Hi, three hospitals want a reception robot for their outpatient halls, and I'd like us to build one. It stands at the entrance, greets visitors, answers by voice or touch, and leads them to the right counter. It needs a 27 inch portrait notice display, a 15.6 inch touch screen and a friendly head that turns at least 40 degrees each way towards whoever is talking. Plan on 150 a year.

It works indoors on smooth floors that are sometimes wet, among queues, wheelchairs and children, so it has to see what is ahead and to both sides. Keep it under 1.6 m tall and 70 kg, and let it turn on the spot in a 900 mm gap. Someone in a wheelchair must reach the whole touch picture, so nothing on it above 1.3 m. Top speed is 1.2 m/s, and it has to manage 1:12 ramps. It should run an 8 hour shift and recharge overnight from a cord. Please also give it contacts for a docking station that we'll add later. Staff should be able to get the battery out without dismantling the robot.

People will be rough with it. Allow for a 50 N press on the touch screen, 250 N of someone leaning down on the edge below the touch screen, and a 250 N knock on the lowest corner of the displays. A push of 80 N at shoulder height, about 1.07 m, from the side or from behind must not tip it over. There must be a red stop button that works with no software involved and stops it within 1 m from full speed on the level. With the power off it has to stay put on a ramp.

---

## What the hall asks of the base

The robot's pieces add up to about 68 kg with leads and screws. That is an estimate, and it could come out as light as 60 kg, so I size brakes on 68 kg and tipping on 60 kg, the worse case for each.

- Ramp 1:12: 68 × 9.81 / 12 = 56 N along the slope.
- Push: 80 N × 1.067 m = 85 N m, against a base that must turn within 900 mm.
- Corner knock: 250 N, about 145 mm below the lowest mounts that I can hide behind the display.

## Two screens, a head and a tight turning circle

| Choice | Taken | Rejected, and why |
|---|---|---|
| Screen order | Touch screen above notice display | Notice display on top: a touch screen from 750 to 950 mm plus 650 mm of display reaches 1,600 mm, with no room for a head |
| Drive axle | Through the drum's centre | 150 mm further back: the console's corners sweep about 1,005 mm |
| Drive wheels | Sprung, between four casters | Fixed: the foot of a 1:12 ramp leaves 155 × 189 / 344 / 12 = 7.1 mm of air under them |
| Console mount | Struts to an inner mast | On the body shell: the knock puts 250 × 662 / 517 = 320 N on the lower mounts, into 3 mm plastic |
| Skirt and torso | Vacuum-formed halves | Injection moulding: very large tools for 150 sets a year |

The drum is 500 mm across. The console is 396 mm wide and its foot reaches 314 mm ahead of the axle, so its rounded corners sweep 738 mm.

## Staying upright

The casters stand 172 mm ahead of and behind the axle, as far out as they can swivel inside the plinth. Sideways they are only 60 mm from the middle, or 43 mm when they trail inward, and alone would hold 589 × 43 / 1,067 = 24 N. A 30 × 8 mm steel beam therefore joins the two swing arms, so the robot stands on its 370 mm wheel track.

The displays pull the weight forward. The battery lies low, with its centre 55 mm behind the axle, and two of the deck's supports are solid steel, 70 mm across and 3.8 kg each. I estimate the centre of mass at 361 mm up and 6 mm ahead of the axle.

Pushed from behind, the robot tips over casters that may trail to 155 mm, which leaves a lever of 149 mm. The springs first let it lean 8/155, which costs 19 mm more: 589 × 130 / 1,067 = 72 N. That is short of 80 N. At 68 kg it would just reach 80 N.

## Wheels, ramps and brakes

Each wheel is a bought 6.5 inch hub motor, rated at 8 N m with a 16 N m peak. The ramp plus 0.5 m/s² needs (56 + 34) × 0.085 / 2 = 3.8 N m a wheel.

A swing arm, 165 mm from pivot to axle, carries each motor. Its spring is squeezed 20 mm at 5 N/mm, so it gives 100 N; with the motor's own weight a tyre carries about 135 N. Rubber buffers end the travel 8 mm up and 8 mm down, just past the ramp's 7.1 mm.

Spring-applied brakes of 3.5 N m give 2 × 3.5 / 0.085 = 82 N. Braking unloads the tyres by 0.62 of its force, so at a wet friction of 0.3 they grip with 68 N. Both exceed 56 N.

A wet stop from 1.2 m/s takes 0.7 m on the level, but about 4 m down a 1:12 ramp, where (68 − 56) N / 68 kg leaves 0.18 m/s². The navigation computer therefore holds the robot to 0.4 m/s on ramps, and there it stops in 0.16 / (2 × 0.18) = 0.44 m. It goes faster only where the map marks the floor as level, and slows down before that floor ends. The inertial unit is only a backstop: on a wet ramp that the map calls level, slowing down from 1.2 m/s would take 1.28 / (2 × 0.18) = 3.6 m, so each hall's floor must be checked for ramps before the robot runs there. The same 0.4 m/s applies within 1.5 m of anything that the lidar sees and the map doesn't show; slowing down to it takes 0.64 m on a wet floor.

## A neck with cables through it

A servo directly under the head would block the cables. A hollow spindle with a 17 mm bore runs in two 6805 bearings instead, and a 1:1 toothed belt drives it from behind. A 2.2 kg head with a 0.1 m radius of gyration, brought to 60 degrees a second in 0.2 s, needs 0.12 N m; the servo gives 1 N m rated and 3 N m at stall. Software stops the head at 45 degrees, and a pin in an arc slot at 50.

Only the upper bearing is pressed on. The lower one slides on by hand, with spacers between both pairs of rings.

## A console that people lean on

Both screens sit in one welded aluminium housing. The notice display's 4 mm back hangs on four 18 mm hexagon struts, which pass through 25 mm holes in the shells to steel hangers on the mast. Leaning at the fold gives 250 × 0.183 = 46 N m, or 88 N along each row of struts, which also carry the 250 N across them. For the corner knock I estimate 4 to 6 mm of bend and up to 180 MPa beside a strut, against a yield of 240 MPa. Beside a weld 6061-T6 keeps only about half of that, so the stress along the rims and the rib must be worked out too, and the back thickened if it is too high.

## Seeing under the displays

A lidar on the head would look over children. Mine sits in a slot in the drum, its beam 250 mm up, 6 mm over the slot's floor and 8 mm under the console. The slot's swept-back wall leaves about 247 degrees clear. A depth camera below it watches the floor, and two ultrasonic sensors look to the rear.

## Materials and processes at 150 a year

| Pieces | Material | Process and what it asks |
|---|---|---|
| Base plate, deck | S235, 5 mm | Laser-cut, tapped, powder coated |
| Clevises, hangers, brackets | S235, 3 to 5 mm | Laser-cut, bent at one thickness inside, zinc plated |
| Pillars | S235 | Turned, zinc plated |
| Swing arms | 6061-T6 | Milled; profile and bore cut from one side |
| Posts, neck housing, spindle | 6061-T6 | Turned |
| Mast uprights | 6063-T6 slotted profile | Sawn, tapped, cross-drilled |
| Head frame, inner plates | 5052-H32 | Laser-cut, bent where needed |
| Console | 6061-T6 back, 5052-H32 sheets, 6063-T6 rims | Cut, bent, welded, powder coated as one |
| Drum, rear cover, hatch, slot | ABS, 3 mm | Laser-cut flat, bent hot; single curves only |
| Plinth, skirt, torso, skirt floor | ABS | Vacuum formed; halves bonded to backing strips |
| Arms, head shells; visor | ABS; PC | Injection moulded; drafted, with bosses moulded in |
| Waist band | 6063-T6 | Rolled T section, chromed |
| Camera bezel, pod window, arm strips | Resin | Printed, painted |
| Light rings and lenses | Acrylic, ABS | Turned |
| Charge plate; contacts | Acetal; brass | Laser-cut; turned |

Bought: displays, hub motors, casters, battery, computers, motor driver, sensors, servo, belt, bearings and buttons.

## Power, stop loop and leads

The pack holds 25.6 V × 30 Ah = 768 Wh, which allows a mean of 96 W over 8 h. Displays, computers, sensors, lights, fan and lifted brakes are rated at 82 W together, before driving and converter losses. The mean must therefore be measured, and the displays dimmed or the pack enlarged if it is over. At 6 A it charges in a little over 5 h. The cord's socket and the dock contacts share one insulating plate at the low rear.

The stop button opens relays: they cut the drive and the neck servo and apply the brakes, while the computers stay on. Nothing restarts until a reset button is pressed. Another button lifts the brakes while held, to push the robot aside.

Four leads climb the uprights under cable ties, and two more rise between them to the computer plate. Three go up the spindle, free to twist. The motor leads leave through hollow axles and flex with the arms.

## Building and servicing it

1. Casters, clevises, arms, wheels and beam go on the base plate, then driver, battery, supports and the loaded deck.
2. The mast follows, with hangers and the finished neck.
3. Drum, skirt, torso and collar drop over it.
4. The console goes on from the front. The computer plate goes in through the rear hatch, then hatch, cover, plinth and head close the robot.

For the battery, four screws free the rear cover and two the battery stop; the pack then slides out backwards. The neck servo drops to the hatch on two screws.

## Check against the brief

| Target | Verdict |
|---|---|
| Under 1.6 m | Met: 1,453 mm |
| Under 70 kg | Not shown: about 23 kg bought, 25 steel, 11 aluminium and 8 plastic make 67 kg before leads, screws and up to 4 kg of added steel; to be weighed, and the deck cut lighter if it is over |
| Turn in 900 mm | Met: 738 mm |
| Touch picture below 1.3 m | Met: top at 1,159 mm |
| Both displays fitted | Met |
| Greeting, answering, guiding | Microphones, speakers and cameras are drawn; the software, speed limits included, is still to be written |
| Wet floors | Splash not shown: the motor driver hangs 41 mm up in a plinth open at the wheels, and needs a cover or a sealed type |
| Head 40 degrees each way | Met: 45 |
| View ahead and to the sides | Met at 250 mm height only: 247 degrees; table tops and low things at the sides need further sensors |
| 1.2 m/s, 1:12 ramps | Met by calculation: 200 rpm gives 1.78 m/s, and a ramp takes 3.8 of 8 N m; 0.4 m/s on ramps |
| 8 h shift, overnight charge | Shift not shown: 82 W before driving and losses, against 96 W; charge met by calculation: a little over 5 h |
| Dock contacts, battery access | Met |
| Stop button without software | Met by the relay circuit; to be tested |
| Stop within 1 m | By calculation 0.6 m dry, 0.7 m wet, plus 0.12 m for each 0.1 s before the brakes bite, so they have 0.2 s; to be tested |
| Holds on a ramp unpowered | By calculation 82 N dry, 68 N wet, against 56 N |
| 50 N press, 250 N lean | To be tested |
| 250 N corner knock | To be tested; thinnest strength margin |
| 80 N from the side | About 90 N by estimate; to be tested |
| 80 N from behind | **Missed: about 72 N** |

Before release, about 4 kg more steel must go behind the axle to close that last gap; I still have to find room for it within the 70 kg, and the first robot's weight and balance settle the amount. Pushes towards the front corners are equally weak, and one from the front tips it at just under 80 N, so the steel's place must serve all three. On my estimated centre of mass 4 kg only just does, so each push must be tested with the steel fitted. There is also no bumper or drop sensor, so stairs must be fenced off in the map. A map can be wrong, so stair sensors and contact strips that open the stop loop must be fitted and tested before release, with a strip on the console's foot, which meets a leg before the drum does. Stair sensors in the plinth would see an edge less than 80 mm before the casters reach it, so they must look further ahead than the 0.7 m of a wet stop; I still have to find them a clear view past the console. The strip on the foot must stay out of the lidar's beam, 8 mm below, and a wet stop from 0.4 m/s still takes 80 mm after the touch on the level, and 0.44 m down a ramp. How hard such a touch is must be measured, and the speed among people cut further until it does no harm. The model still lacks the added steel, the stair sensors, the contact strips, the sensors for table tops and low things at the sides, and the motor driver's splash protection. The neck stays open as well: no clutch protects the neck servo's gears if someone twists the head, so a slipping one must be built into the servo's pulley.

design.py (build123d, millimetres) builds the pieces and their assembly, and ends with product, the parts list, where each made piece names the folder of its shop programs. Its other words: bodies: what moves as one, the first standing still; joins: how the copies of a body hold; joints: a tree, each at 0 in the pose drawn; stops: copies that meet at the end of a range; couples: gears, screws, belts and cables; rolls: how it runs on the floor; springs: their two ends; cables: drawn only; order: each copy with the way it comes from, and how far; show: about six seconds of the product at work; along: threaded on before the wire is fixed; yearly: how many are made in a year; spec: the ratings, loads, sizes and flows of such a product; drives: what moves each axis. Part 1 of 4:

FILE: design.py
"""Hospital reception robot with a 27 inch notice display, a 15.6 inch touch screen and a turning head.

It faces -y and its left side is +x. The drum is centred on the z axis, the body and neck stand behind it.
"""

import functools
import math
from bisect import bisect
from itertools import accumulate, cycle

from build123d import *


# ---------------------------------------------------------------- common sizes
WALL = 3  # plastic shells
SHEET, PLATE = 3, 5  # light and heavy metalwork; every bend has an inner radius of one thickness
BUTT_GAP = 0.8  # where the ends of a bent hoop or frame meet
CEMENT = 0.1  # the gap of a cemented joint
BUTT_PLAY = 0.5  # a formed half shell is trimmed this short of the middle; the gap is filled, over its backing strip, before painting
CLEAR = {3: 3.4, 4: 4.5, 5: 5.5, 6: 6.6}  # clearance holes
PITCH = {3: 0.5, 4: 0.7, 5: 0.8, 6: 1}
SIDES = (1, -1)  # left, right
UP, DOWN, FRONT, REAR, LEFT, RIGHT = (0, 0, 1), (0, 0, -1), (0, -1, 0), (0, 1, 0), (1, 0, 0), (-1, 0, 0)
ON_BASE, UNDER_TOP = (Align.CENTER, Align.CENTER, Align.MIN), (Align.CENTER, Align.CENTER, Align.MAX)


def grid(wide, deep, x=0, y=0):
    """The four corners of a rectangle about (x, y)."""
    return [(x + i * wide / 2, y + j * deep / 2) for i in SIDES for j in SIDES]


def pairs(*points):
    """Each point and its twin on the other side."""
    return [(side * x, y) for side in SIDES for x, y in points]


def polar(radius, angle, x=0, y=0):
    return x + radius * math.cos(math.radians(angle)), y + radius * math.sin(math.radians(angle))


def facing(point, normal, across=None):
    """A place whose z axis is the normal."""
    return Location(Plane(origin=point, x_dir=across, z_dir=normal))


def radial(bearing, radius, z, centre_y=0):
    """A place on an upright cylinder, looking outward; the bearing runs from the rear toward the left."""
    return Pos(0, centre_y, z) * Rot(0, 0, 180 - bearing) * Pos(0, -radius) * Rot(90, 0, 0)


FLIP = Rot(180, 0, 0)

# ---------------------------------------------------------------- chassis
BASE_Z, BASE_R = 72, 246.5
BASE_TOP = BASE_Z + PLATE
POST_D, POST_LENGTH, POST_THREAD, POST_CHAMFER = 20, 126, 15, 0.5
DECK_Z, DECK_R = BASE_TOP + POST_LENGTH, 244
DECK_TOP = DECK_Z + PLATE
PILLAR_D = 70  # the deck's two rear supports are solid steel: they offset the console, and bring the centre of mass back toward the axle
FRONT_POSTS, PILLARS, UPPER_POSTS = pairs((190, -112)), pairs((155, 135)), pairs((60, -55), (130, 95))
LOWER_POSTS = FRONT_POSTS + PILLARS
DECK_WAYS, BASE_WAY, DECK_WAY_D = [(0, -98), *pairs((100, 163))], (-40, -105), 36
CASTERS, CASTER_HOLES, CASTER_D, CASTER_TRAIL = grid(120, 344), 38, 50, 17  # as far out as they can swivel in the plinth; they carry it fore and aft, the drive wheels sideways
CASTER_BOLTS = [hole for x, y in CASTERS for hole in grid(CASTER_HOLES, CASTER_HOLES, x, y)]
WHEEL_X, WHEEL_R, WHEEL_WIDTH, AXLE_D, AXLE_FLAT = 185, 85, 45, 16, 6.5  # 6.5 inch hub servo motor
WHEEL_WELL, SWING_WELL, LEAD_WELL = (58, 184), (109, -50, 36), (52, 38)  # wide, long; inner x, from y, to y; wide, long
# The foot and the crest of a 1:12 ramp each take 7.1 mm of the wheels' travel. A twist beam makes both arms swing together, so that sideways the robot stands on the whole track.
SWING_X, SWING_WIDTH, SWING_LENGTH, SWING_DROOP, SWING_BUMP = 133, 36, 165, 8, 8
BEAM, BEAM_Y, BEAM_HOLES, BEAM_THREAD = (2 * SWING_X + SWING_WIDTH, 30, 8), 38, pairs((9, 0)), 14  # behind the pivots; 55 N for each mm that the wheels differ
SWING_RANGE = [round(math.degrees(travel / SWING_LENGTH), 2) for travel in (-SWING_DROOP, SWING_BUMP)]
PIVOT_Y, PIVOT_Z, PIVOT_D, PIVOT_BOSS_R, BUSH_D = -SWING_LENGTH, 102, 10, 12, 12
AXLE_DROP = PIVOT_Z - WHEEL_R
CLAMP_GAP, CLAMP_LENGTH, CLAMP_T, CLAMP_HOLES, CLAMP_THREAD = 1, 44, 8, (22, 28), 13  # its four screws take 2.5 N m each
CLAMP_FACE = -AXLE_DROP - AXLE_FLAT + CLAMP_GAP
BUFFER_D, BUFFER_TIP_R, BUFFER_T, BUFFER_Y = 16, 6.7, 5, 47
SWING_NOSE_Z = round(BASE_TOP + BUFFER_T - PIVOT_Z + SWING_DROOP * (SWING_LENGTH + BUFFER_Y + BUFFER_TIP_R) / SWING_LENGTH, 1)
SWING_BELLY = [(-55, -PIVOT_BOSS_R), (-28, CLAMP_FACE), (28, CLAMP_FACE), (37, SWING_NOSE_Z), (57, SWING_NOSE_Z), (57, PIVOT_BOSS_R)]  # from the axle, and over the pivot
SWING_OUTLINE = [(0, -PIVOT_BOSS_R), *[(SWING_LENGTH + y, z) for y, z in SWING_BELLY], (0, PIVOT_BOSS_R)]
SWING_FILLET, SPRING_SEAT_D = 8, 32
CLEVIS_WIDTH, CLEVIS_LENGTH, CLEVIS_HOLES = 44.8, 40, grid(20, 18)
PIN_HEAD_D, PIN_HEAD_T, PIN_LENGTH, PIN_PLAY, CLIP_GROOVE_D, CLIP_GROOVE_W = 16, 3, 49, 0.05, 8, 1.1
CLIP_AT = CLEVIS_WIDTH + 0.4
# A tyre carries 135 N, less 0.62 of its braking force: the two grip with 103 N at a friction of 0.5, and with 68 N on a wet floor.
SPRING_D, SPRING_WIRE, SPRING_COILS, SPRING_FREE = 30, 3.2, 11, 115  # 5 N/mm, 100 N as fitted
GUIDE_D, GUIDE_FLANGE_D, GUIDE_NECK, GUIDE_SEAT = 22, 34, 3, 6
SPRING_FITTED, GUIDE_LENGTH = DECK_Z - GUIDE_SEAT - PIVOT_Z, DECK_Z - BUFFER_T - SWING_BUMP - PIVOT_Z
CLEVIS_BOLTS = pairs(*[(SWING_X + x, PIVOT_Y + y) for x, y in CLEVIS_HOLES])
BATTERY, BATTERY_Y, BATTERY_PLAY, BATTERY_PLUG, GAUGE_SOCKET_D = (150, 270, 118), 55, 0.7, (56, 78), 9
STRAP_YS, STRAP_WIDTH, STRAP_HOLE_X, STRAP_END_X = (-35, 98), 24, 92, 101
STRAP_BOLTS = pairs(*[(STRAP_HOLE_X, y) for y in STRAP_YS])
PAD, PAD_SQUEEZED = (130, 20, 3), 2  # foam under each strap, drawn at its free thickness
STRAP_H = BATTERY[2] + PAD_SQUEEZED
STOP_Y, STOP_DEPTH, STOP_WIDTH, STOP_LEGS, STOP_HOLE_X = BATTERY_Y + BATTERY[1] / 2 + BATTERY_PLAY, 43, 96, (22, 62), 25
STOP_BOLTS = pairs((STOP_HOLE_X, STOP_Y + STOP_DEPTH / 2))
CHARGE_PLATE, CHARGE_Z, CHARGE_HOLE_X, CHARGE_WINDOW = (96, 36, 6), 42, 42, (70, 26)
CONTACT_X, CONTACT_D, CONTACT_HEAD, CONTACT_SHANK, CONTACT_THREAD_END, SOCKET_D = 24, 16, 11, 15, 3, 16
DRIVER, DRIVER_HOLES, DRIVER_FLANGE = (150, 97, 31), (140, 70), 3  # it hangs under the base plate, inside the plinth
NAV, NAV_Y, NAV_HOLES = (130, 110, 40), 12, (120, 80)  # 38 mm are free for the plugs between it and the power board
POWER_BOARD, POWER_CORNER_R, POWER_Y, POWER_HOLES, BOARD_T, BOARD_LIFT = (150, 100), 3, 155, (140, 90), 1.6, 10
# the power board's plugs
POWER_PLUGS = {"battery": (56, 27), "driver": (-56, 27), "charger": (58, 5.5), "dock": (58, -8),
               **{name: (x, -40) for name, x in (("brakes", -58), ("servo", -45), ("stop", -30), ("lights", -13), ("navigation", 8), ("converter", 33), ("power switch", 52))}}
XT60_PITCH, PORT, PORT_PITCH, PORT_Z = 7.2, (12, 8, 9), 16, 16
ANGLE_WIDTH, ANGLE_FOOT, ANGLE_HEIGHT, ANGLE_HOLE_Z, ANGLE_FOOT_HOLES = 24, 30, 68, 59, pairs((6, 20))

# ---------------------------------------------------------------- mast and neck
MAST_X, MAST_Y, MAST_TOP, MAST_CELL = 92, 45, 1098, 20  # 20 x 40 profile with 6 mm slots
MAST_FRONT, MAST_REAR, MAST_SIDE = MAST_Y - MAST_CELL, MAST_Y + MAST_CELL, MAST_X + MAST_CELL / 2
MAST_CORES, MAST_CORE_D, MAST_THREAD = grid(2 * MAST_X, MAST_CELL, 0, MAST_Y), 4.2, 14
T_SLOT = [(3.1, -1), (3.1, 1.8), (5.5, 1.8), (5.5, 3.4), (2.8, 6.1)]  # half width, depth
MAST_ANGLE, MAST_ANGLE_FOOT_HOLES, MAST_ANGLE_HOLE_Z = (40, 32, 38), pairs((10, 21)), 26
TIE_ZS, TIE_W, TIE_T, TIE_ROOM = (505, 760), 4.8, 1.2, 4.8  # cable ties round the uprights
CARRIER_Z, CARRIER, CARRIER_HOLES = 851, (2 * MAST_SIDE, 130), (2 * MAST_X, 100)  # it comes out by the hatch, with computer and converter
COMPUTER, COMPUTER_HOLES = (160, 110, 36), (150, 80)
CONVERTER, CONVERTER_HOLES = (100, 74, 32), (90, 50)
FAN, FAN_T, FAN_HOLES, FAN_BORE, FAN_THREAD, FIN_H = 60, 25, 50, 56, 7, 5  # 60 mm fan, on the computer's fins
NECK_Y, NECK_R, NECK_TOP, HEAD_RANGE = 55, 66, 1187, 45
SHOULDER_PLATE, SHOULDER_Y, SHOULDER_TOP = (2 * MAST_SIDE, 138), 77, MAST_TOP + PLATE
BEARING_D, BEARING_BORE, BEARING_W, BEARING_LAND = 37, 25, 7, 34.5  # 6805
HOUSING_D, HOUSING_LENGTH, HOUSING_FLANGE_D, HOUSING_FLANGE_T, HOUSING_LIP, HOUSING_PCD = 55, 74, 84, 6, 6, 70
SPACER_LENGTH = HOUSING_LENGTH - HOUSING_LIP - 2 * BEARING_W - 0.1
STOP_PIN_D, STOP_PIN_LENGTH, STOP_PIN_R, STOP_SLOT_W, STOP_SLOT_DEPTH, STOP_ANGLE = 5, 12, 22.5, 5.6, 4, HEAD_RANGE + 5
SPINDLE_Z, SPINDLE_BORE, SPINDLE_SHOULDER_D, SPINDLE_HEAD_D, SPINDLE_PCD, SPINDLE_THREAD, SPINDLE_POCKET = 1064, 17, 28, 55, 43, 10, (30, 28)
SPINDLE_SLIDE_D, SPINDLE_RELIEF_D, SPINDLE_LAND, SPINDLE_RAMP = BEARING_BORE - 0.03, 24.4, 3, 1.5  # only the upper seat is 25 j6; the rest is f7, and relieved between the bearings
UPPER_BEARING_Z = SHOULDER_TOP + BEARING_W + SPACER_LENGTH
SPINDLE_HEAD_Z, CIRCLIP_Z, CIRCLIP_T, CIRCLIP_GROOVE_D, CIRCLIP_GROOVE_W = SHOULDER_TOP + HOUSING_LENGTH + 1, SHOULDER_TOP - 1.4, 1.2, 23.9, 1.3  # DIN 471
# HTD 5M, 32 teeth, belt 300 long: it pulls 39 N at the rated torque and 118 N at stall
PULLEY_D, PULLEY_FLANGE_D, PULLEY_FLANGE_T, PULLEY_WIDTH, PULLEY_H, PULLEY_TOP = 49.8, 56, 1.5, 14, 21, 1087
BELT_SPAN, BELT_WIDTH, BELT_T = 70, 9, 1.7
SERVO_Y, SERVO, SERVO_X, SERVO_HOLES, SERVO_SINK = NECK_Y + BELT_SPAN, (40, 20, 38), 10, (48, 10), 10
SERVO_EARS, SERVO_EAR_T = 55, 2.5
SERVO_PLATE, SERVO_CLAMPS, SERVO_SLIDE = (112, 34), pairs((48, 0)), (-6, 1.5)  # it slides in to take the belt, and out to tension it
SERVO_WAY, GROMMET_D = (-68, BELT_SPAN - 8), 14
COLLAR_T, COLLAR_HOLE_D, COLLAR_SPIGOT, COLLAR_POST, COLLAR_FLOAT = 4, 58, 8, 80, 2  # the torso's neck floats on the spigot
COLLAR_BOLTS = [polar(52, a) for a in (45, 135, 225, 315)]

# ---------------------------------------------------------------- drum, skirt and torso
PLINTH_R, PLINTH_H, PLINTH_DRAFT, PLINTH_FILLET = 232, 48, 3, 3
PLINTH_POSTS, PLINTH_CASTER_R, PLINTH_WELL = pairs((185, 105), (172, -105)), 44, (55, 156, 12)
DRUM_R, DRUM_SPAN, SEAM = 250, 150, 1
SLOT_Z, SLOT_H, SLOT_SPAN, SLOT_APEX_Y, SLOT_SWEEP, SLOT_WALL_LENGTH, SLOT_BEND_R, SLOT_SCREWS = 244, 44, 93, -105, 24, 248, 30, (160, 232)
SLOT_RETURN, SLOT_RETURN_ANGLE, SLOT_RETURN_R = 28, 22, 6  # the facet at each end of the slot
LIDAR_Y, LIDAR_D, LIDAR_H, LIDAR_LIFT, LIDAR_HOLES, LIDAR_FOOT = -155, 72, 43, 10, 63, 75  # its beam, 32 over its foot, passes 6 over the slot's floor and 8 under the console
DEPTH_Z, DEPTH_PITCH, DEPTH_LENS_D, DEPTH_CAMERA, DEPTH_Y, DEPTH_HOLES = 229, 28, 12, (90, 24, 31), -229, pairs((38, 19))
BEZEL_SIDE, BEZEL_R, BEZEL_BACK_Y, SCOOP_Z, SCOOP_LEAN = [(36, 214), (62, SLOT_Z + 1)], 24, -242, 215, 12  # the scoop round its lenses; half width, height
LENS_RECESS_Y, LENS_RECESS_TOP, LENS_HOLE_D, LENS_LAND, LENS_FLARE = -244, 237, DEPTH_LENS_D + 1, 0.5, 6  # the lenses stand 1 mm behind holes that flare at 45 degrees
FLOOR_Z, FLOOR_T, FLOOR_OPENING, FLOOR_OPENING_Y = DECK_TOP + POST_LENGTH, 5, (216, 214, 25), 101
FLOOR_TOP, FLOOR_R, FLOOR_RIM, FLOOR_DRAFT, FLOOR_FILLET = FLOOR_Z + FLOOR_T, DRUM_R - WALL - CEMENT, 20, 3, 3  # the skirt's floor is a tray, and its rim the spigot for the skirt's foot
CREASE_Z, WAIST_Z, WAIST_R, WAIST_Y = 355, 737, 175, 40  # below its crease the skirt is as straight as the drum
BAND_H, BAND_SLEEVE, BAND_SLEEVE_T, BAND_PLAY = 10, 34, 4, 0.5  # the skirt's halves are cemented round it, the torso slips over it
BAND_BEARINGS, BAND_SCREW_Z, BAND_SCREW_HOLE = (12, 160), WAIST_Z + 11, 4
# closed boxes that speak forward, through the gap between torso and console
SPEAKER, SPEAKER_Z, SPEAKER_BEARING, SPEAKER_BOLTS, SPEAKER_BOSS, SPEAKER_THREAD = (50, 62, 32), 786, 154, [(0, side * 25) for side in SIDES], (7, 4), 7
SPEAKER_GASKET, SOUND_HOLE_D, SOUND_HOLES = (34, 42, 5), 4, [(0, 0), *[polar(r, a) for r, step in ((6.5, 60), (13, 30)) for a in range(0, 360, step)]]
TORSO_TOP = 1174
COVER_BEARING, DRUM_BEARING, COVER_VENTS, COVER_VENT_Z = 25, 35, range(-21, 22, 3), 285
# height, radius, y of the centre; the first and last rows lie beyond the trim
SKIRT_ROWS = [(319, 264, -3), (CREASE_Z, DRUM_R, 0), (388, 238, 3), (430, 222, 8), (486, 203, 15), (562, 185, 28), (640, 177, 37), (700, WAIST_R, WAIST_Y), (755, WAIST_R, WAIST_Y)]
# height, half width, front, back, y of the widest line
TORSO_ROWS = [(720, 175, -135, 215, 40), (800, 175, -135, 215, 40), (870, 175, -133, 215, 40), (935, 175, -121, 215, 40), (988, 175, -103, 215, 40), (1035, 185, -82, 209, 50), (1072, 195, -65, 199, 62),
              (1100, 189, -52, 187, 66), (1127, 158, -39, 172, 65), (1149, 115, -28, 153, 61), (1161, 82, -18, 133, 57), (1168, 70, -13, 124.5, 56), (1177, 65.5, -10.5, 120.5, NECK_Y), (1186, 65, -10, 120, NECK_Y), (1206, 65, -10, 120, NECK_Y)]
HATCH_Z, HATCH_H, HATCH_SPAN, HATCH_OPENING, HATCH_HOLES = 871, 222, 45, (216, 194, 12), grid(83, 166)  # rear hatch
HATCH_VENTS, HATCH_VENT_ROWS, VENT_W = range(-20, 21, 4), ((803, 46), (875, 56)), 5
BUTTON_Z, STOP_BUTTON_D, BUTTON_D, BUTTON_BEARINGS = 940, 22, 19, (16, -16, 28)  # power, reset, brake release
SONAR_BEARING, SONAR_Z, SONAR_D, SONAR_HOLE, SONAR_DEPTH = 14, 232, 18, 18.5, 28
CABLE_X, CABLE_WAYS, WAY_D = 30, (-130, 35), 25  # across and along the display
# a strip lies behind each seam of skirt and torso, and each half laps 14.5 mm onto it
BACKING_W, BACKING_GAP, BACKING_TOP = 30, 3, 1160
SKIRT_BACKING_ZS = (FLOOR_Z + FLOOR_RIM + BACKING_GAP, WAIST_Z - BAND_SLEEVE / 2 - BACKING_GAP)
CHEST_BACKING_ZS, NAPE_BACKING_ZS = ((z + BACKING_GAP, BACKING_TOP) for z in (WAIST_Z + BAND_SLEEVE / 2, HATCH_Z + HATCH_OPENING[1] / 2))

# ---------------------------------------------------------------- arms
ARM_BASE_X, ARM_EDGE_X, ARM_SLANT, ARM_DRAFT = 120, 121, 40, 3
ARM_PLANE = Plane((ARM_BASE_X, 70, 1080), (0, *polar(1, -ARM_SLANT)), (0, *polar(1, -90 - ARM_SLANT)))
# along the arm, upper edge, lower edge, outer x, fullness; it meets the shoulder in a joint, as a blend would end in a feather edge
ARM_ROWS = [(-54, -12, 14, 148, 2.5), (-46, -38, 32, 182, 2.5), (-32, -58, 46, 209, 2.7), (-12, -68, 58, 226, 3), (20, -62, 70, 233, 3.6), (60, -38, 79, 233, 4.6), (100, -24, 83, 233, 5.5), (140, -21, 83, 233, 6),
            (180, -30, 72, 233, 6), (220, -54, 51, 232, 6), (255, -76, 24, 231, 6), (282, -83, -2, 229, 6), (298, -79, -20, 224, 6), (306, -72, -32, 217, 6), (310, -62, -42, 206, 6)]
ARM_BOSSES, ARM_SCREW_LIFT, BOSS_D = [(62, 1074)], 0.3, 7.6  # y, z
STRIP_PATH, STRIP_W, STRIP_PLAY = [(67, 1058), (48, 1010), (20, 965)], 8, 0.1
TAPPING_D, TAPPING_PILOT, TAPPING_CLEAR = 4.2, 3.3, 4.8

# ---------------------------------------------------------------- console
KINK, DISPLAY_LEAN, SCREEN_LEAN = (0, -163, 972), 12, 29
DISPLAY_AT, SCREEN_AT = (Pos(KINK) * Rot(90 - lean, 0, 0) for lean in (DISPLAY_LEAN, SCREEN_LEAN))
CONSOLE_W, RIM_T, RIM_DEPTH, RIM_R, PANEL_T, PANEL_DEPTH, GLASS_GAP = 396, 3, 20, 12, 2, 17, 1.5
INSIDE_W = CONSOLE_W - 2 * RIM_T
BACK_T = 4  # the display's back carries the whole console, and 250 N on a lower corner
DISPLAY_H, DISPLAY_V, DISPLAY_PICTURE, DISPLAY_VESA = 647, -399, (336, 598), 100
SCREEN_H, SCREEN_PICTURE, SCREEN_VESA = 228, (344, 194), 75
VESA_HOLE = 5.5  # each monitor is shifted to an even gap in its rim
SCREEN_V, DISPLAY_FOOT = RIM_T + SCREEN_H / 2, DISPLAY_V - DISPLAY_H / 2
MITRE = math.tan(math.radians((SCREEN_LEAN - DISPLAY_LEAN) / 2))
RIM_END, BACK_END, BAND_END, BAND_HORN = -RIM_DEPTH * MITRE, -5.9, -0.65, 5
CHEEK_DEPTH = 85
RIB_V, RIB = -66, (INSIDE_W - 1, PANEL_DEPTH - PANEL_T)  # behind the band, where visitors lean
LOWER_CHEEK = [(RIM_END, RIM_DEPTH), (-CHEEK_DEPTH * MITRE, CHEEK_DEPTH), (-104, 45), (-142, 30), (-205, 22), (-205, RIM_DEPTH)]  # along the face, depth
UPPER_CHEEK = [(-RIM_END, RIM_DEPTH), (CHEEK_DEPTH * MITRE, CHEEK_DEPTH), (97, 24), (115, 22), (115, RIM_DEPTH)]
SOCKET_BOX, DISPLAY_SOCKET_V, SCREEN_SOCKET_V = (130, 24, 8), -130, 45
STRUT_X, STRUT_AF, STRUT_LENGTHS, STRUT_THREAD, STRUT_DROP = 70, 18, (171, 281), 16, 25
HANGER_H, HANGER_TONGUE, HANGER_BOLT_ZS, HANGER_STRUT_HOLE = 52, 40, (20, 42), 8
HANGER_HOLES = pairs(*[(MAST_X, z) for z in HANGER_BOLT_ZS])
HANGER_Y = MAST_FRONT - PLATE
LEAN_X, LEAN_Y = polar(1, DISPLAY_LEAN)
HANGER_ZS = [KINK[2] + ((HANGER_Y - KINK[1]) * LEAN_X - PANEL_DEPTH - BACK_T - length) / LEAN_Y for length in STRUT_LENGTHS]
STRUT_VS = [(z - KINK[2]) * LEAN_X + (HANGER_Y - KINK[1]) * LEAN_Y - STRUT_DROP for z in HANGER_ZS]
CONSOLE_WAY = (0, -LEAN_X, LEAN_Y)

# ---------------------------------------------------------------- head
HEAD_Z, HEAD_FULLNESS, HEAD_DRAFT, HEAD_SEAM = 1277, 2.75, 3, 0.2
# y, half width, half height
HEAD_ROWS = [(-66, 14, 10), (-64.5, 45, 32), (-60, 74, 53), (-52, 96, 69), (-41, 110, 79), (-22, 119, 90), (5, 125, 99), (35, 128, 103), (65, 128, 103), (102, 126, 100), (138, 113, 88), (166, 87, 66), (181, 51, 39), (186, 22, 17), (187.5, 4, 3)]
POD_BASE, POD_FULLNESS, POD_EDGE_R, POD_BLEND_R = 1335, (4, 9), 5, 7
POD_PLANE = Plane((0, 0, POD_BASE), (1, 0, 0), (0, *polar(1, 180 - HEAD_DRAFT)))
# y, half width, top
POD_ROWS = [(-11, 79, 1451), (-3, 81, 1453), (14, 81, 1452), (32, 80, 1446), (52, 79, 1433), (82, 77, 1408), (112, 73, 1383), (127, 67, 1368), (138, 58, 1350)]
WINDOW_Z, WINDOW_W, WINDOW_H, WINDOW_ARCH, WINDOW_R, WINDOW_T, WINDOW_LEDGE = 1409, 136, 56, 6, 10, 2, 3
WINDOW_PLAY, WINDOW_PROUD, WINDOW_EDGE_R, WINDOW_FIELD, WINDOW_FIELD_SLOPE = 0.4, 3, 2.5, (102, 28), 40
WINDOW_LENSES = [(-36, 15), (0, 10), (36, 15)]  # x, diameter
VISOR, VISOR_BACK, VISOR_GAP, VISOR_BOSSES = (110, 79), -38, 0.6, pairs((25, 1238))
VISOR_WALL, EYE_FLARE = 2.5, 5
VISOR_PILOT, VISOR_BOSS_D = 3.7, 8.4  # polycarbonate cracks round a pilot as tight as that of ABS
VISOR_LEDGE, VISOR_LEDGE_DRAFT = (150, 2.2, 5), 1  # long, thick, deep
EYE_X, EYE_Z, EYE_CUP_D, EYE_FLOOR_Y, EYE_D, EYE_LENS_D = 51, 1294, 82, -48, 60, 48
EYE_RING_H, EYE_FLANGE_D, EYE_FLANGE_T, EYE_POCKET, EYE_LENS_RIM, EYE_LENS_CROWN, EYE_RING_HOLE_D = 5, 72, 8, 3, 2, 4, 25
EAR_Y, EAR_D, EAR_IN, EAR_OUT, EAR_FLOOR, EAR_HOLE_D, EAR_LENS_D, EAR_LENS_OUT, EAR_LENS_SEAT = 66, 100, 112, 129, 4, 54, 76, 135, 6
LED_BOARD_D, LED_HOLES, LED_RING_R, LED_PLUG_Y, LED_ROOM = 72, 63, 23, 5.5, (56, 3)
RECESS_R, RECESS_Z = NECK_R + 3, 1192
FRAME_Z, FRAME_WIDTH, FRAME_FRONT, FRAME_REAR, FRAME_LIP, FRAME_BAR, FRAME_EAR_TOP, FRAME_WAY_D = 1222, 100, -44, 114, 1246, 50, 1318, 30
FRAME_BOSSES, FRAME_POSTS = [polar(52, a) for a in (0, 90, 180, 270)], pairs((36, 37))
SHELF_Z, SHELF_FRONT, SHELF_REAR, SHELF_LIP, SHELF_BOLTS = FRAME_Z + SHEET + POST_LENGTH, 22, 123, 1422, pairs((20, 58))
POD_CAMERA, POD_LENS_H, POD_CAMERA_HOLES = (104, 26, 18), 8, 70
MIC_BAR, MIC_Y, MIC_CAPSULE, MIC_PORT_D, MIC_PORTS = (70, 12), 11, (5, 2), 2.5, pairs((10, 0), (30, 0))  # under the crest of the pod
MIC_GASKET_T, MIC_GASKET_SET, SHELF_WAY = 3, 0.3, (0, 7)


# ================================================================ shapes that many pieces share
def even(rows, count):
    """Rows at even steps, on curves that pass through the given ones and never overshoot them."""
    steps = [math.hypot(b[0] - a[0], max(abs(v - u) for u, v in zip(a[1:4], b[1:4]))) for a, b in zip(rows, rows[1:])]
    rates = [[(v - u) / h for u, v in zip(a, b)] for a, b, h in zip(rows, rows[1:], steps)]
    slopes = [rates[0], *([2 * p * q / (p + q) if p * q > 0 else 0 for p, q in zip(a, b)] for a, b in zip(rates, rates[1:])), rates[-1]]
    out = []
    for i in range(count):
        s, k = i * sum(steps) / (count - 1), 0
        while k < len(steps) - 1 and s > steps[k]:
            s, k = s - steps[k], k + 1
        t, h = s / steps[k], steps[k]
        out.append([(1 + 2 * t) * (1 - t) ** 2 * a + t * (1 - t) ** 2 * h * p + t * t * (3 - 2 * t) * b + t * t * (t - 1) * h * q for a, b, p, q in zip(rows[k], rows[k + 1], slopes[k], slopes[k + 1])])
    return out


def laid(rows, count, wall):
    """Even rows (place, from, to, height, ...) of the surface that lies one wall inside the given one."""
    fine, out = even(rows, 4 * count + 1), []
    for k in range(0, len(fine), 4):
        a, row, b = fine[max(k - 1, 0)], fine[k], fine[min(k + 1, len(fine) - 1)]
        flares = [way * (b[i] - a[i]) / (b[0] - a[0]) for i, way in ((1, -1), (2, 1), (3, 1))]
        shift = wall * math.sin(math.atan(sum(flares) / 3))
        out.append([row[0] + shift, *(v - way * (wall * math.hypot(1, f) - f * shift) for v, f, way in zip(row[1:4], flares, (-1, 1, 1))), *row[4:]])
    return out


def arch(start, end, height, crown, across=2, upward=2, draft=0, whole=False):
    """A section from start to end on the x axis, highest at crown. An exponent of 2 is an ellipse, more is fuller."""
    lean, fine = math.tan(math.radians(draft)), []
    for k in range(401):
        c, s = math.cos(k * math.pi / 400), math.sin(k * math.pi / 400) if 0 < k < 400 else 0
        half, rise = (end - crown if c > 0 else crown - start), s ** (2 / upward)
        fine.append(Vector(crown + (half - lean * height * rise * (1 - rise / 2)) * math.copysign(abs(c) ** (2 / across), c), height * rise))
    run = [0, *accumulate((b - a).length for a, b in zip(fine, fine[1:]))]
    spots = [(bisect(run, s := run[-1] * k / 16) - 1, s) for k in range(1, 16)]
    points = [fine[0], *(fine[i] + (fine[i + 1] - fine[i]) * ((s - run[i]) / (run[i + 1] - run[i])) for i, s in spots), fine[-1]]
    ways = [Vector(-lean, way).normalized() * (run[-1] / 16) for way in SIDES]
    upper = Edge.make_spline(points, ways, parameters=list(range(17)), scale=False)
    return Face(Wire([upper, upper.rotate(Axis.Z, 180) if whole else Edge.make_line(points[-1], points[0])]))


def level(z):
    """A level plane whose x runs to the front and whose y runs to the left."""
    return Plane((0, 0, z), FRONT, UP)


def skirt_rows(wall):
    return laid([(z, -y - r, -y + r, r, -y) for z, r, y in SKIRT_ROWS], 18, wall)


def torso_rows(wall):
    return laid([(z, -back, -front, x, -y) for z, x, front, back, y in TORSO_ROWS], 44, wall)


def lofted(sections):
    with BuildPart() as body:
        loft(sections)
    return body.part


@functools.cache
def skirt_body(wall=0):
    with BuildPart() as body:
        loft([level(z) * arch(*row) for z, *row in skirt_rows(wall)])
        with Locations(Rot(0, 0, 180)):
            Cylinder(DRUM_R - wall, TORSO_TOP, align=ON_BASE, mode=Mode.INTERSECT)
    return body.part


@functools.cache
def torso_body(wall=0):
    return lofted([level(z) * arch(*row) for z, *row in torso_rows(wall)])


@functools.cache
def arm_body(wall=0):
    rows = laid([(t, a, b, x - ARM_BASE_X, full) for t, a, b, x, full in ARM_ROWS], 36, wall)
    return lofted([ARM_PLANE.offset(t) * arch(a, b, high, (a + b) / 2, 2, full, ARM_DRAFT) for t, a, b, high, full in rows])


@functools.cache
def head_body(wall=0, whole=False):
    """The head above its seam, which lies at z = 0."""
    rows = laid([(y, -x, x, high) for y, x, high in HEAD_ROWS], 30, wall)
    return lofted([Plane.XZ.offset(-y) * arch(a, b, high, 0, HEAD_FULLNESS, HEAD_FULLNESS, HEAD_DRAFT, whole) for y, a, b, high in rows])


@functools.cache
def pod_body(wall=0):
    rows = laid([(y, -x, x, top - POD_BASE + wall) for y, x, top in POD_ROWS], 18, wall)
    rows[0][0] = POD_ROWS[0][0] + wall
    with BuildPart() as pod:
        loft([Pos(0, 0, -HEAD_Z - wall) * (POD_PLANE.offset(-y) * arch(a, b, high, 0, *POD_FULLNESS, HEAD_DRAFT)) for y, a, b, high in rows])
        fillet(pod.faces().sort_by(Axis.Y)[0].edges().sort_by(SortBy.LENGTH)[-1], POD_EDGE_R - wall)
    return pod.part


def crown_body(wall=0):
    """The head above its seam, with the pod blended in."""
    with BuildPart() as crown:
        add([head_body(wall), pod_body(wall)])
        fillet(new_edges(head_body(wall), pod_body(wall), combined=crown.part), POD_BLEND_R + wall)
    return crown.part


def folded(points, thickness, *radii):
    """The section of a bent sheet that lies to the left of a line through the points. The radii repeat from bend to bend."""
    points = [Vector(*p) for p in points]
    normals = [(b - a).normalized().rotate(Axis.Z, 90) for a, b in zip(points, points[1:])]
    far = [p + (m + n) * (thickness / (1 + m.dot(n))) for p, m, n in zip(points, [normals[0], *normals], [*normals, normals[-1]])]
    with BuildSketch() as section:
        Polygon(*points, *far[::-1], align=None)
        for near_corner, far_corner, m, n, radius in zip(points[1:], far[1:], normals, normals[1:], cycle(radii or [thickness])):
            outer, inner = (near_corner, far_corner) if m.cross(n).Z > 0 else (far_corner, near_corner)
            fillet(section.vertices().sort_by_distance(outer)[0], radius + thickness)
            fillet(section.vertices().sort_by_distance(inner)[0], radius)
    return section.sketch


def turned(profile):
    """The half section of a round piece, from (radius, z) points."""
    with BuildSketch(Plane.XZ) as section:
        Polygon(*profile, align=None)
    return section.sketch


def tapped(d, depth):
    """A blind tapped hole that goes down from the origin; the drill runs three pitches further."""
    core, floor = (d - PITCH[d]) / 2, depth + 3 * PITCH[d]
    with BuildPart() as hole:
        revolve(turned([(0, 0), (d / 2, 0), (d / 2, -depth), (core, -depth), (core, -floor), (0, -floor - 0.6 * core)]), Axis.Z)
    return hole.part


def curved(radius, z0, z1, start, end, centre_y=0, thickness=WALL):
    """Part of an upright tube of that outer radius, between two bearings."""
    with BuildPart() as band:
        with BuildSketch(Plane((0, centre_y, 0), (*polar(1, 90 - start), 0), (*polar(1, -start), 0))):
            with Locations((radius - thickness, z0)):
                Rectangle(thickness, z1 - z0, align=Align.MIN)
        revolve(axis=Axis((0, centre_y, 0), DOWN), revolution_arc=end - start)
    return band.part


def through(places, d, depth=12):
    """Drills along the places' z axes, to that depth on both sides."""
    return [place * Solid.make_cylinder(d / 2, 2 * depth, Plane.XY.offset(-depth)) for place in places]


# ================================================================ places
def slot_wall_place(side, along, behind=0):
    """A place on the back wall of the lidar slot, level with the deck; its -y looks into the slot."""
    return Pos(0, SLOT_APEX_Y, DECK_TOP) * Rot(0, 0, side * SLOT_SWEEP) * Pos(side * along, behind)


ANGLE_SEAT_R = math.sqrt((DRUM_R - WALL - 0.05) ** 2 - (ANGLE_WIDTH / 2) ** 2)
SLOT_ANGLES = [slot_wall_place(side, along, WALL) for side in SIDES for along in SLOT_SCREWS]
REAR_BEARINGS = [side * bearing for bearing in (COVER_BEARING, DRUM_BEARING) for side in SIDES]
REAR_ANGLES = [radial(bearing, ANGLE_SEAT_R, z) * Rot(-90, 0, 0) for z in (DECK_TOP, BASE_TOP) for bearing in REAR_BEARINGS]
BATTERY_ANGLE = Pos(0, BATTERY_Y - BATTERY[1] / 2 - BATTERY_PLAY, BASE_TOP) * Rot(0, 0, 180)
DECK_ANGLES, BASE_ANGLES = SLOT_ANGLES + REAR_ANGLES[:4], REAR_ANGLES[4:] + [BATTERY_ANGLE]
MAST_ANGLES = [Pos(side * MAST_SIDE, MAST_Y, DECK_TOP) * Rot(0, 0, -90 * side) for side in SIDES]
REAR_SCREW_ZS = [z + ANGLE_HOLE_Z for z in (DECK_TOP, BASE_TOP)]
COVER_HOLES, DRUM_HOLES = ([radial(side * bearing, DRUM_R, z) for z in REAR_SCREW_ZS for side in SIDES] for bearing in (COVER_BEARING, DRUM_BEARING))
SONARS = [radial(side * SONAR_BEARING, DRUM_R, SONAR_Z) for side in SIDES]
HATCH_PLACES = [radial(bearing, WAIST_R, HATCH_Z + z, WAIST_Y) for bearing, z in HATCH_HOLES]
BAND_PLACES = [radial(side * bearing, WAIST_R, BAND_SCREW_Z, WAIST_Y) for side in SIDES for bearing in BAND_BEARINGS]
SPEAKERS = [radial(side * SPEAKER_BEARING, WAIST_R - WALL - 0.1, SPEAKER_Z, WAIST_Y) for side in SIDES]
SPEAKER_SCREW_PLACES, SOUND_HOLE_PLACES = ([SPEAKERS[0] * Pos(*hole) for hole in holes] for holes in (SPEAKER_BOLTS, SOUND_HOLES))
DEPTH_LENSES = [k * DEPTH_PITCH for k in (-1, 0, 1)]
CHARGE_BEARINGS = [math.degrees(math.asin(k * CONTACT_X / DRUM_R)) for k in (-1, 0, 1)]


def spots(places, holes):
    """Where the holes of pieces at these places fall in the plan."""
    return [tuple((place * Pos(*hole)).position)[:2] for place in places for hole in holes]


BASE_TAPPED = {5: CASTER_BOLTS + CLEVIS_BOLTS + STRAP_BOLTS + STOP_BOLTS, 4: PLINTH_POSTS + grid(*DRIVER_HOLES) + spots(BASE_ANGLES, ANGLE_FOOT_HOLES)}
LIDAR_BOLTS, POWER_BOLTS, NAV_BOLTS = grid(LIDAR_HOLES, LIDAR_HOLES, 0, LIDAR_Y), grid(*POWER_HOLES, 0, POWER_Y), grid(*NAV_HOLES, 0, NAV_Y)
DEPTH_BOLTS = [(x, DEPTH_Y + y) for x, y in DEPTH_HOLES]
DECK_TAPPED = {3: LIDAR_BOLTS + POWER_BOLTS + NAV_BOLTS + DEPTH_BOLTS, 4: spots(DECK_ANGLES, ANGLE_FOOT_HOLES) + spots(MAST_ANGLES, MAST_ANGLE_FOOT_HOLES)}
HOUSING_BOLTS = [polar(HOUSING_PCD / 2, a) for a in (0, 90, 180, 270)]
SPINDLE_BOLTS = [polar(SPINDLE_PCD / 2, a) for a in (45, 135, 225, 315)]
FAN_BOLTS = grid(FAN_HOLES, FAN_HOLES)
UPRIGHT_HOLES = [facing((0, 0, z0 + z - BASE_TOP), REAR) for z0 in HANGER_ZS for z in HANGER_BOLT_ZS]
LED_BOLTS = [(0, side * LED_HOLES / 2) for side in SIDES]


def console_way(x, v, y):
    """Where a line square to the display, x across it and v along it, reaches that y."""
    start = (DISPLAY_AT * Pos(x, v)).position
    return facing(start + Vector(CONSOLE_WAY) * ((y - start.Y) / CONSOLE_WAY[1]), CONSOLE_WAY)


SKIRT_WAYS = [console_way(STRUT_X, STRUT_VS[1], -208)]
TORSO_WAYS = [console_way(x, v, -110) for x, v in ((STRUT_X, STRUT_VS[0]), *((CABLE_X, v) for v in CABLE_WAYS))]


# ================================================================ chassis
def make_base_plate():
    with BuildPart() as plate:
        with BuildSketch():
            Circle(BASE_R)
            with Locations(*pairs((WHEEL_X, 0))):
                RectangleRounded(*WHEEL_WELL, 8, mode=Mode.SUBTRACT)
            inner_x, y0, y1 = SWING_WELL
            with Locations(*pairs(((inner_x + WHEEL_X) / 2, (y0 + y1) / 2))):
                RectangleRounded(WHEEL_X - inner_x, y1 - y0, 5, mode=Mode.SUBTRACT)
            with Locations(*pairs((inner_x, 0))):
                RectangleRounded(*LEAD_WELL, 5, mode=Mode.SUBTRACT)
        extrude(amount=PLATE)
        for d, points in ((DECK_WAY_D, [BASE_WAY]), (CLEAR[6], LOWER_POSTS), (CLEAR[5], MAST_CORES), *BASE_TAPPED.items()):
            with Locations(*points):
                Hole(d / 2)
    return plate.part


def make_deck():
    with BuildPart() as deck:
        with BuildSketch():
            Circle(DECK_R)
            with Locations(*pairs((MAST_X, MAST_Y))):
                Rectangle(MAST_CELL + 0.6, 2 * MAST_CELL + 0.6, mode=Mode.SUBTRACT)
        extrude(amount=PLATE)
        for d, points in ((DECK_WAY_D, DECK_WAYS), (CLEAR[6], LOWER_POSTS + UPPER_POSTS + pairs((SWING_X, 0))), *DECK_TAPPED.items()):
            with Locations(*points):
                Hole(d / 2)
    return deck.part


def support(d):
    with BuildPart() as bar:
        Cylinder(d / 2, POST_LENGTH, align=ON_BASE)
        chamfer(bar.edges().filter_by(GeomType.CIRCLE), POST_CHAMFER)
        with Locations(Pos(0, 0, POST_LENGTH), FLIP):
            add(tapped(6, POST_THREAD), mode=Mode.SUBTRACT)
    return bar.part


def make_post():
    return support(POST_D)


def make_pillar():
    return support(PILLAR_D)


def make_clevis():
    half, pin_z = CLEVIS_WIDTH / 2, PIVOT_Z - BASE_TOP
    with BuildPart() as clevis:
        with BuildSketch(Plane.XZ):
            add(folded([(-half, pin_z + PIVOT_BOSS_R), (-half, 0), (half, 0), (half, pin_z + PIVOT_BOSS_R)], SHEET))
        extrude(amount=CLEVIS_LENGTH / 2, both=True)
        fillet(clevis.edges().filter_by(Axis.X).group_by(Axis.Z)[-1], 8)
        with Locations(*CLEVIS_HOLES):
            Hole(CLEAR[5] / 2)
        with Locations(facing((0, 0, pin_z), LEFT)):
            Hole(PIVOT_D / 2)
    return clevis.part


PIN_R = (PIVOT_D - PIN_PLAY) / 2
PIN_PROFILE = [(PIN_R - 0.6, PIN_LENGTH), (PIN_R, PIN_LENGTH - 0.6), (PIN_R, 0), (PIN_HEAD_D / 2, 0), (PIN_HEAD_D / 2, -PIN_HEAD_T)]


def make_pivot_pin():
    with BuildPart() as pin:
        revolve(turned([(0, PIN_LENGTH), *PIN_PROFILE, (0, -PIN_HEAD_T)]), Axis.Z)
        with BuildSketch(Plane.XY.offset(CLIP_AT)):
            Circle(PIVOT_D)
            Circle(CLIP_GROOVE_D / 2, mode=Mode.SUBTRACT)
        extrude(amount=CLIP_GROOVE_W, mode=Mode.SUBTRACT)
    return pin.part


def swing_outline():
    """The swing arm from the side, about its pivot, with the seat of the motor's axle."""
    with BuildSketch() as outline:
        Polygon(*SWING_OUTLINE, align=None)
        for corner in (SWING_OUTLINE[1], SWING_OUTLINE[4]):
            fillet(outline.vertices().sort_by_distance(corner)[0], SWING_FILLET)
        Circle(PIVOT_BOSS_R)
        with Locations((SWING_LENGTH, -AXLE_DROP - AXLE_D / 2)):
            SlotCenterToCenter(AXLE_D, AXLE_D + 0.04, rotation=90, mode=Mode.SUBTRACT)
    return outline.sketch


CLAMP_BOLTS, BEAM_BOLTS = grid(*CLAMP_HOLES, 0, SWING_LENGTH), [(x, BEAM_Y + y) for x, y in BEAM_HOLES]


def make_swing_arm():
    with BuildPart() as arm:
        with BuildSketch(Plane.YZ):
            add(swing_outline())
            Circle(BUSH_D / 2, mode=Mode.SUBTRACT)
        extrude(amount=SWING_WIDTH / 2, both=True)
        with Locations((0, SWING_LENGTH)):
            Cylinder(SPRING_SEAT_D / 2, PIVOT_BOSS_R, align=ON_BASE, mode=Mode.SUBTRACT)
        with Locations(*[Pos(x, y, CLAMP_FACE) * FLIP for x, y in CLAMP_BOLTS]):
            add(tapped(5, CLAMP_THREAD), mode=Mode.SUBTRACT)
        with Locations(*[(x, y, PIVOT_BOSS_R) for x, y in BEAM_BOLTS]):
            add(tapped(6, BEAM_THREAD), mode=Mode.SUBTRACT)
    return arm.part


def make_twist_beam():
    """Its screws are tightened last, with both arms on their pins."""
    with BuildPart() as beam:
        with BuildSketch():
            RectangleRounded(*BEAM[:2], 3)
        extrude(amount=BEAM[2])
        with Locations(*pairs(*[(SWING_X + x, y) for x, y in BEAM_HOLES])):
            Hole(CLEAR[6] / 2)
    return beam.part


def make_axle_clamp():
    with BuildPart() as clamp:
        with BuildSketch():
            RectangleRounded(SWING_WIDTH, CLAMP_LENGTH, 3)
        extrude(amount=CLAMP_T)
        with Locations(*grid(*CLAMP_HOLES)):
            Hole(CLEAR[5] / 2)
    return clamp.part


def make_wheel_spring():
    with BuildPart() as spring:
        Cylinder(SPRING_D / 2, SPRING_FITTED, align=ON_BASE)  # the envelope of its coils
        Hole(SPRING_D / 2 - SPRING_WIRE)
    return spring.part


GUIDE_PROFILE = [(GUIDE_D / 2 - 2, GUIDE_LENGTH), (GUIDE_D / 2, GUIDE_LENGTH - 2), (GUIDE_D / 2, GUIDE_SEAT), (GUIDE_FLANGE_D / 2, GUIDE_SEAT), (GUIDE_FLANGE_D / 2, GUIDE_NECK), (GUIDE_D / 2, GUIDE_NECK), (GUIDE_D / 2, 0)]


def make_spring_guide():
    with BuildPart() as guide:
        revolve(turned([(0, GUIDE_LENGTH), *GUIDE_PROFILE, (0, 0)]), Axis.Z)
        with Locations(FLIP):
            add(tapped(6, POST_THREAD), mode=Mode.SUBTRACT)
    return guide.part


def make_battery_strap():
    x, z = BATTERY[0] / 2 + 1, STRAP_H
    with BuildPart() as strap:
        with BuildSketch(Plane.XZ):
            add(folded([(-STRAP_END_X, -z), (-x, -z), (-x, 0), (x, 0), (x, -z), (STRAP_END_X, -z)], SHEET))
        extrude(amount=STRAP_WIDTH / 2, both=True)
        with Locations(*pairs((STRAP_HOLE_X, 0))):
            Hole(CLEAR[5] / 2)
    return strap.part


CHARGE_BOLTS = pairs((CHARGE_HOLE_X, 0))
CHARGE_FACE = facing((0, STOP_DEPTH, CHARGE_Z), REAR, RIGHT)


def make_battery_stop():
    with BuildPart() as stop:
        with BuildSketch(Plane.YZ):
            add(folded([(0, STOP_LEGS[0]), (0, 0), (STOP_DEPTH, 0), (STOP_DEPTH, STOP_LEGS[1])], SHEET))
        extrude(amount=STOP_WIDTH / 2, both=True)
        with Locations(*pairs((STOP_HOLE_X, STOP_DEPTH / 2))):
            Hole(CLEAR[5] / 2)
        with BuildSketch(CHARGE_FACE):
            RectangleRounded(*CHARGE_WINDOW, 3)
            with Locations(*CHARGE_BOLTS):
                Circle(3 / 2)
        extrude(amount=-SHEET, mode=Mode.SUBTRACT)
    return stop.part

def make_charge_plate():
    with BuildPart() as plate:
        with BuildSketch():
            RectangleRounded(*CHARGE_PLATE[:2], 3)
        extrude(amount=CHARGE_PLATE[2])
        for d, points in ((SOCKET_D + 0.3, [(0, 0)]), (CLEAR[5], pairs((CONTACT_X, 0))), (CLEAR[3], CHARGE_BOLTS)):
            with Locations(*points):
                Hole(d / 2)
    return plate.part


CONTACT_PROFILE = [(1.9, CONTACT_SHANK), (2.5, CONTACT_SHANK - 0.6), (2.5, 0), (CONTACT_D / 2, 0), (CONTACT_D / 2, -CONTACT_HEAD)]


def make_charge_contact():
    with BuildPart() as contact:
        revolve(turned([(0, CONTACT_SHANK), *CONTACT_PROFILE, (0, -CONTACT_HEAD)]), Axis.Z)
    return contact.part


def angle_bracket(thickness, width, foot, height, foot_holes, holes, hole_d):
    with BuildPart() as bracket:
        with BuildSketch(Plane.YZ):
            add(folded([(0, height), (0, 0), (foot, 0)], thickness))
        extrude(amount=width / 2, both=True)
        with Locations(*foot_holes):
            Hole(CLEAR[4] / 2)
        with BuildSketch(Plane.XZ):
            with Locations(*holes):
                Circle(hole_d / 2)
        extrude(amount=-thickness, mode=Mode.SUBTRACT)
    return bracket.part


def make_shell_bracket():
    return angle_bracket(PLATE, ANGLE_WIDTH, ANGLE_FOOT, ANGLE_HEIGHT, ANGLE_FOOT_HOLES, [(0, ANGLE_HOLE_Z)], 4)


def make_mast_bracket():
    return angle_bracket(SHEET, *MAST_ANGLE, MAST_ANGLE_FOOT_HOLES, pairs((MAST_CELL / 2, MAST_ANGLE_HOLE_Z)), CLEAR[5])


def make_power_board():
    with BuildPart() as board:
        with BuildSketch():
            RectangleRounded(*POWER_BOARD, POWER_CORNER_R)
        extrude(amount=BOARD_T)
        with Locations(*grid(*POWER_HOLES)):
            Hole(3.2 / 2)
    return board.part


# ================================================================ mast and neck
def mast_section():
    half = MAST_CELL / 2
    with BuildSketch() as section:
        Rectangle(MAST_CELL, 2 * MAST_CELL)
        mouths = [Pos(0, -MAST_CELL), Pos(0, MAST_CELL) * Rot(0, 0, 180), *(Pos(x, y) * Rot(0, 0, math.copysign(90, x)) for x, y in grid(MAST_CELL, MAST_CELL))]
        with Locations(*mouths):
            Polygon(*T_SLOT, *[(-x, y) for x, y in T_SLOT[::-1]], align=None, mode=Mode.SUBTRACT)
        Polygon((8, -2.7), (8, 2.7), (6, 2.7), (2.8, 6), (-2.8, 6), (-6, 2.7), (-8, 2.7), (-8, -2.7), (-6, -2.7), (-2.8, -6), (2.8, -6), (6, -2.7), align=None, mode=Mode.SUBTRACT)
        with Locations((0, half), (0, -half)):
            Circle(MAST_CORE_D / 2, mode=Mode.SUBTRACT)
    return section.sketch


def make_upright():
    with BuildPart() as upright:
        extrude(mast_section(), MAST_TOP - BASE_TOP, dir=UP)
        for z, align in ((0, ON_BASE), (MAST_TOP - BASE_TOP, UNDER_TOP)):
            with Locations(*[(0, side * MAST_CELL / 2, z) for side in SIDES]):
                Cylinder(5 / 2, MAST_THREAD, align=align, mode=Mode.SUBTRACT)
        with Locations(*UPRIGHT_HOLES):  # they set the height of the hangers
            Hole(CLEAR[5] / 2)
    return upright.part


HANGER_STRUTS = [Rot(-DISPLAY_LEAN, 0, 0) * Pos(side * STRUT_X, 0, -STRUT_DROP) * Rot(90, 0, 0) for side in SIDES]


def make_hanger():
    """Crosses the uprights; its tongue stands square to the console's struts."""
    with BuildPart() as hanger:
        with BuildSketch(Plane.YZ):
            add(folded([(0, HANGER_H), (0, 0), (-HANGER_TONGUE * LEAN_Y, -HANGER_TONGUE * LEAN_X)], PLATE))
        extrude(amount=MAST_SIDE, both=True)
        with Locations(*[facing((x, 0, z), FRONT) for x, z in HANGER_HOLES]):
            Hole(5 / 2)
        with Locations(*HANGER_STRUTS):
            Hole(HANGER_STRUT_HOLE / 2, 2 * PLATE)
    return hanger.part


def strut(length):
    with BuildPart() as bar:
        with BuildSketch():
            RegularPolygon(STRUT_AF / 2, 6, major_radius=False)
        extrude(amount=length)
        with Locations(Pos(0, 0, length), FLIP):
            add(tapped(6, STRUT_THREAD), mode=Mode.SUBTRACT)
    return bar.part


def make_upper_strut():
    return strut(STRUT_LENGTHS[0])


def make_lower_strut():
    return strut(STRUT_LENGTHS[1])


def make_computer_plate():
    with BuildPart() as plate:
        with BuildSketch():
            RectangleRounded(*CARRIER, 6)
        extrude(amount=PLATE)
        for d, points in ((CLEAR[5], grid(*CARRIER_HOLES)), (3, grid(*COMPUTER_HOLES) + grid(*CONVERTER_HOLES))):
            with Locations(*points):
                Hole(d / 2)
    return plate.part


SERVO_TRAVEL, SERVO_MIDWAY = SERVO_SLIDE[1] - SERVO_SLIDE[0], sum(SERVO_SLIDE) / 2


def make_shoulder_plate():
    """Its origin lies on the neck's axis."""
    with BuildPart() as plate:
        with BuildSketch():
            with Locations((0, SHOULDER_Y - NECK_Y)):
                RectangleRounded(*SHOULDER_PLATE, 8)
            with Locations((SERVO_X, BELT_SPAN + SERVO_MIDWAY)):
                RectangleRounded(SERVO_EARS + 3, SERVO[1] + 2 + SERVO_TRAVEL, 2, mode=Mode.SUBTRACT)
        extrude(amount=PLATE)
        clamps = [(SERVO_X + x, BELT_SPAN + y) for x, y in SERVO_CLAMPS]
        for d, points in ((BEARING_LAND, [(0, 0)]), (CLEAR[5], [(x, y - NECK_Y) for x, y in MAST_CORES]), (4, HOUSING_BOLTS + COLLAR_BOLTS + clamps), (GROMMET_D, [SERVO_WAY])):
            with Locations(*points):
                Hole(d / 2)
    return plate.part


def make_servo_plate():
    """Two screws clamp it under the shoulder plate; with them out, it drops with the servo to the hatch."""
    with BuildPart() as plate:
        with BuildSketch():
            RectangleRounded(*SERVO_PLATE, 4)
            RectangleRounded(SERVO[0] + 0.8, SERVO[1] + 2, 1, mode=Mode.SUBTRACT)
            with Locations(*[(x, y - SERVO_MIDWAY) for x, y in SERVO_CLAMPS]):
                SlotCenterToCenter(SERVO_TRAVEL, CLEAR[4], rotation=90, mode=Mode.SUBTRACT)
        extrude(amount=PLATE)
        with Locations(*grid(*SERVO_HOLES)):
            Hole(3 / 2)
    return plate.part


HOUSING_PROFILE = [(HOUSING_D / 2 - 0.5, HOUSING_LENGTH), (HOUSING_D / 2, HOUSING_LENGTH - 0.5), (HOUSING_D / 2, HOUSING_FLANGE_T), (HOUSING_FLANGE_D / 2, HOUSING_FLANGE_T), (HOUSING_FLANGE_D / 2, 0)]
HOUSING_BORE = [(BEARING_D / 2 + 0.6, 0), (BEARING_D / 2, 0.6), (BEARING_D / 2, HOUSING_LENGTH - HOUSING_LIP), (BEARING_LAND / 2, HOUSING_LENGTH - HOUSING_LIP), (BEARING_LAND / 2, HOUSING_LENGTH)]


def stop_slot():
    """The arc in which the head's stop pin runs."""
    sweep = STOP_ANGLE - math.degrees((STOP_SLOT_W - STOP_PIN_D) / 2 / STOP_PIN_R)
    with BuildSketch() as slot:
        SlotArc(Edge.make_three_point_arc(*(polar(STOP_PIN_R, k * sweep - 90) for k in (-1, 0, 1))), STOP_SLOT_W)
    return slot.sketch


def make_neck_housing():
    with BuildPart() as housing:
        revolve(turned(HOUSING_PROFILE + HOUSING_BORE), Axis.Z)
        with Locations(*HOUSING_BOLTS):
            Hole(CLEAR[4] / 2)
        with BuildSketch(Plane.XY.offset(HOUSING_LENGTH)):
            add(stop_slot())
        extrude(amount=-STOP_SLOT_DEPTH, mode=Mode.SUBTRACT)
    return housing.part


OUTER_SPACER, INNER_SPACER = (BEARING_D - 0.2, 34), (SPINDLE_SHOULDER_D, BEARING_BORE + 0.2)  # across, bore


def spacer(d, bore):
    with BuildPart() as sleeve:
        Cylinder(d / 2, SPACER_LENGTH, align=ON_BASE)
        Hole(bore / 2)
    return sleeve.part


def make_bearing_spacer():
    return spacer(*OUTER_SPACER)


def make_inner_spacer():
    """Between the inner rings; with the circlip, it shuts the lower one in."""
    return spacer(*INNER_SPACER)


SPINDLE_LENGTH, SPINDLE_SHOULDER, SPINDLE_HEAD = (z - SPINDLE_Z for z in (FRAME_Z, UPPER_BEARING_Z + BEARING_W, SPINDLE_HEAD_Z))
SPINDLE_SEAT = SPINDLE_SHOULDER - BEARING_W
RELIEF_START, RELIEF_END = SPINDLE_SEAT - SPACER_LENGTH + SPINDLE_LAND, SPINDLE_SEAT - SPINDLE_LAND / 2
SPINDLE_RELIEF = [(SPINDLE_RELIEF_D / 2, RELIEF_START + SPINDLE_RAMP), (SPINDLE_RELIEF_D / 2, RELIEF_END - SPINDLE_RAMP)]
SPINDLE_PROFILE = [(SPINDLE_SLIDE_D / 2 - 0.8, 0), (SPINDLE_SLIDE_D / 2, 0.8), (SPINDLE_SLIDE_D / 2, RELIEF_START), *SPINDLE_RELIEF, (BEARING_BORE / 2, RELIEF_END), (BEARING_BORE / 2, SPINDLE_SHOULDER),
                   (SPINDLE_SHOULDER_D / 2, SPINDLE_SHOULDER), (SPINDLE_SHOULDER_D / 2, SPINDLE_HEAD), (SPINDLE_HEAD_D / 2, SPINDLE_HEAD), (SPINDLE_HEAD_D / 2, SPINDLE_LENGTH)]
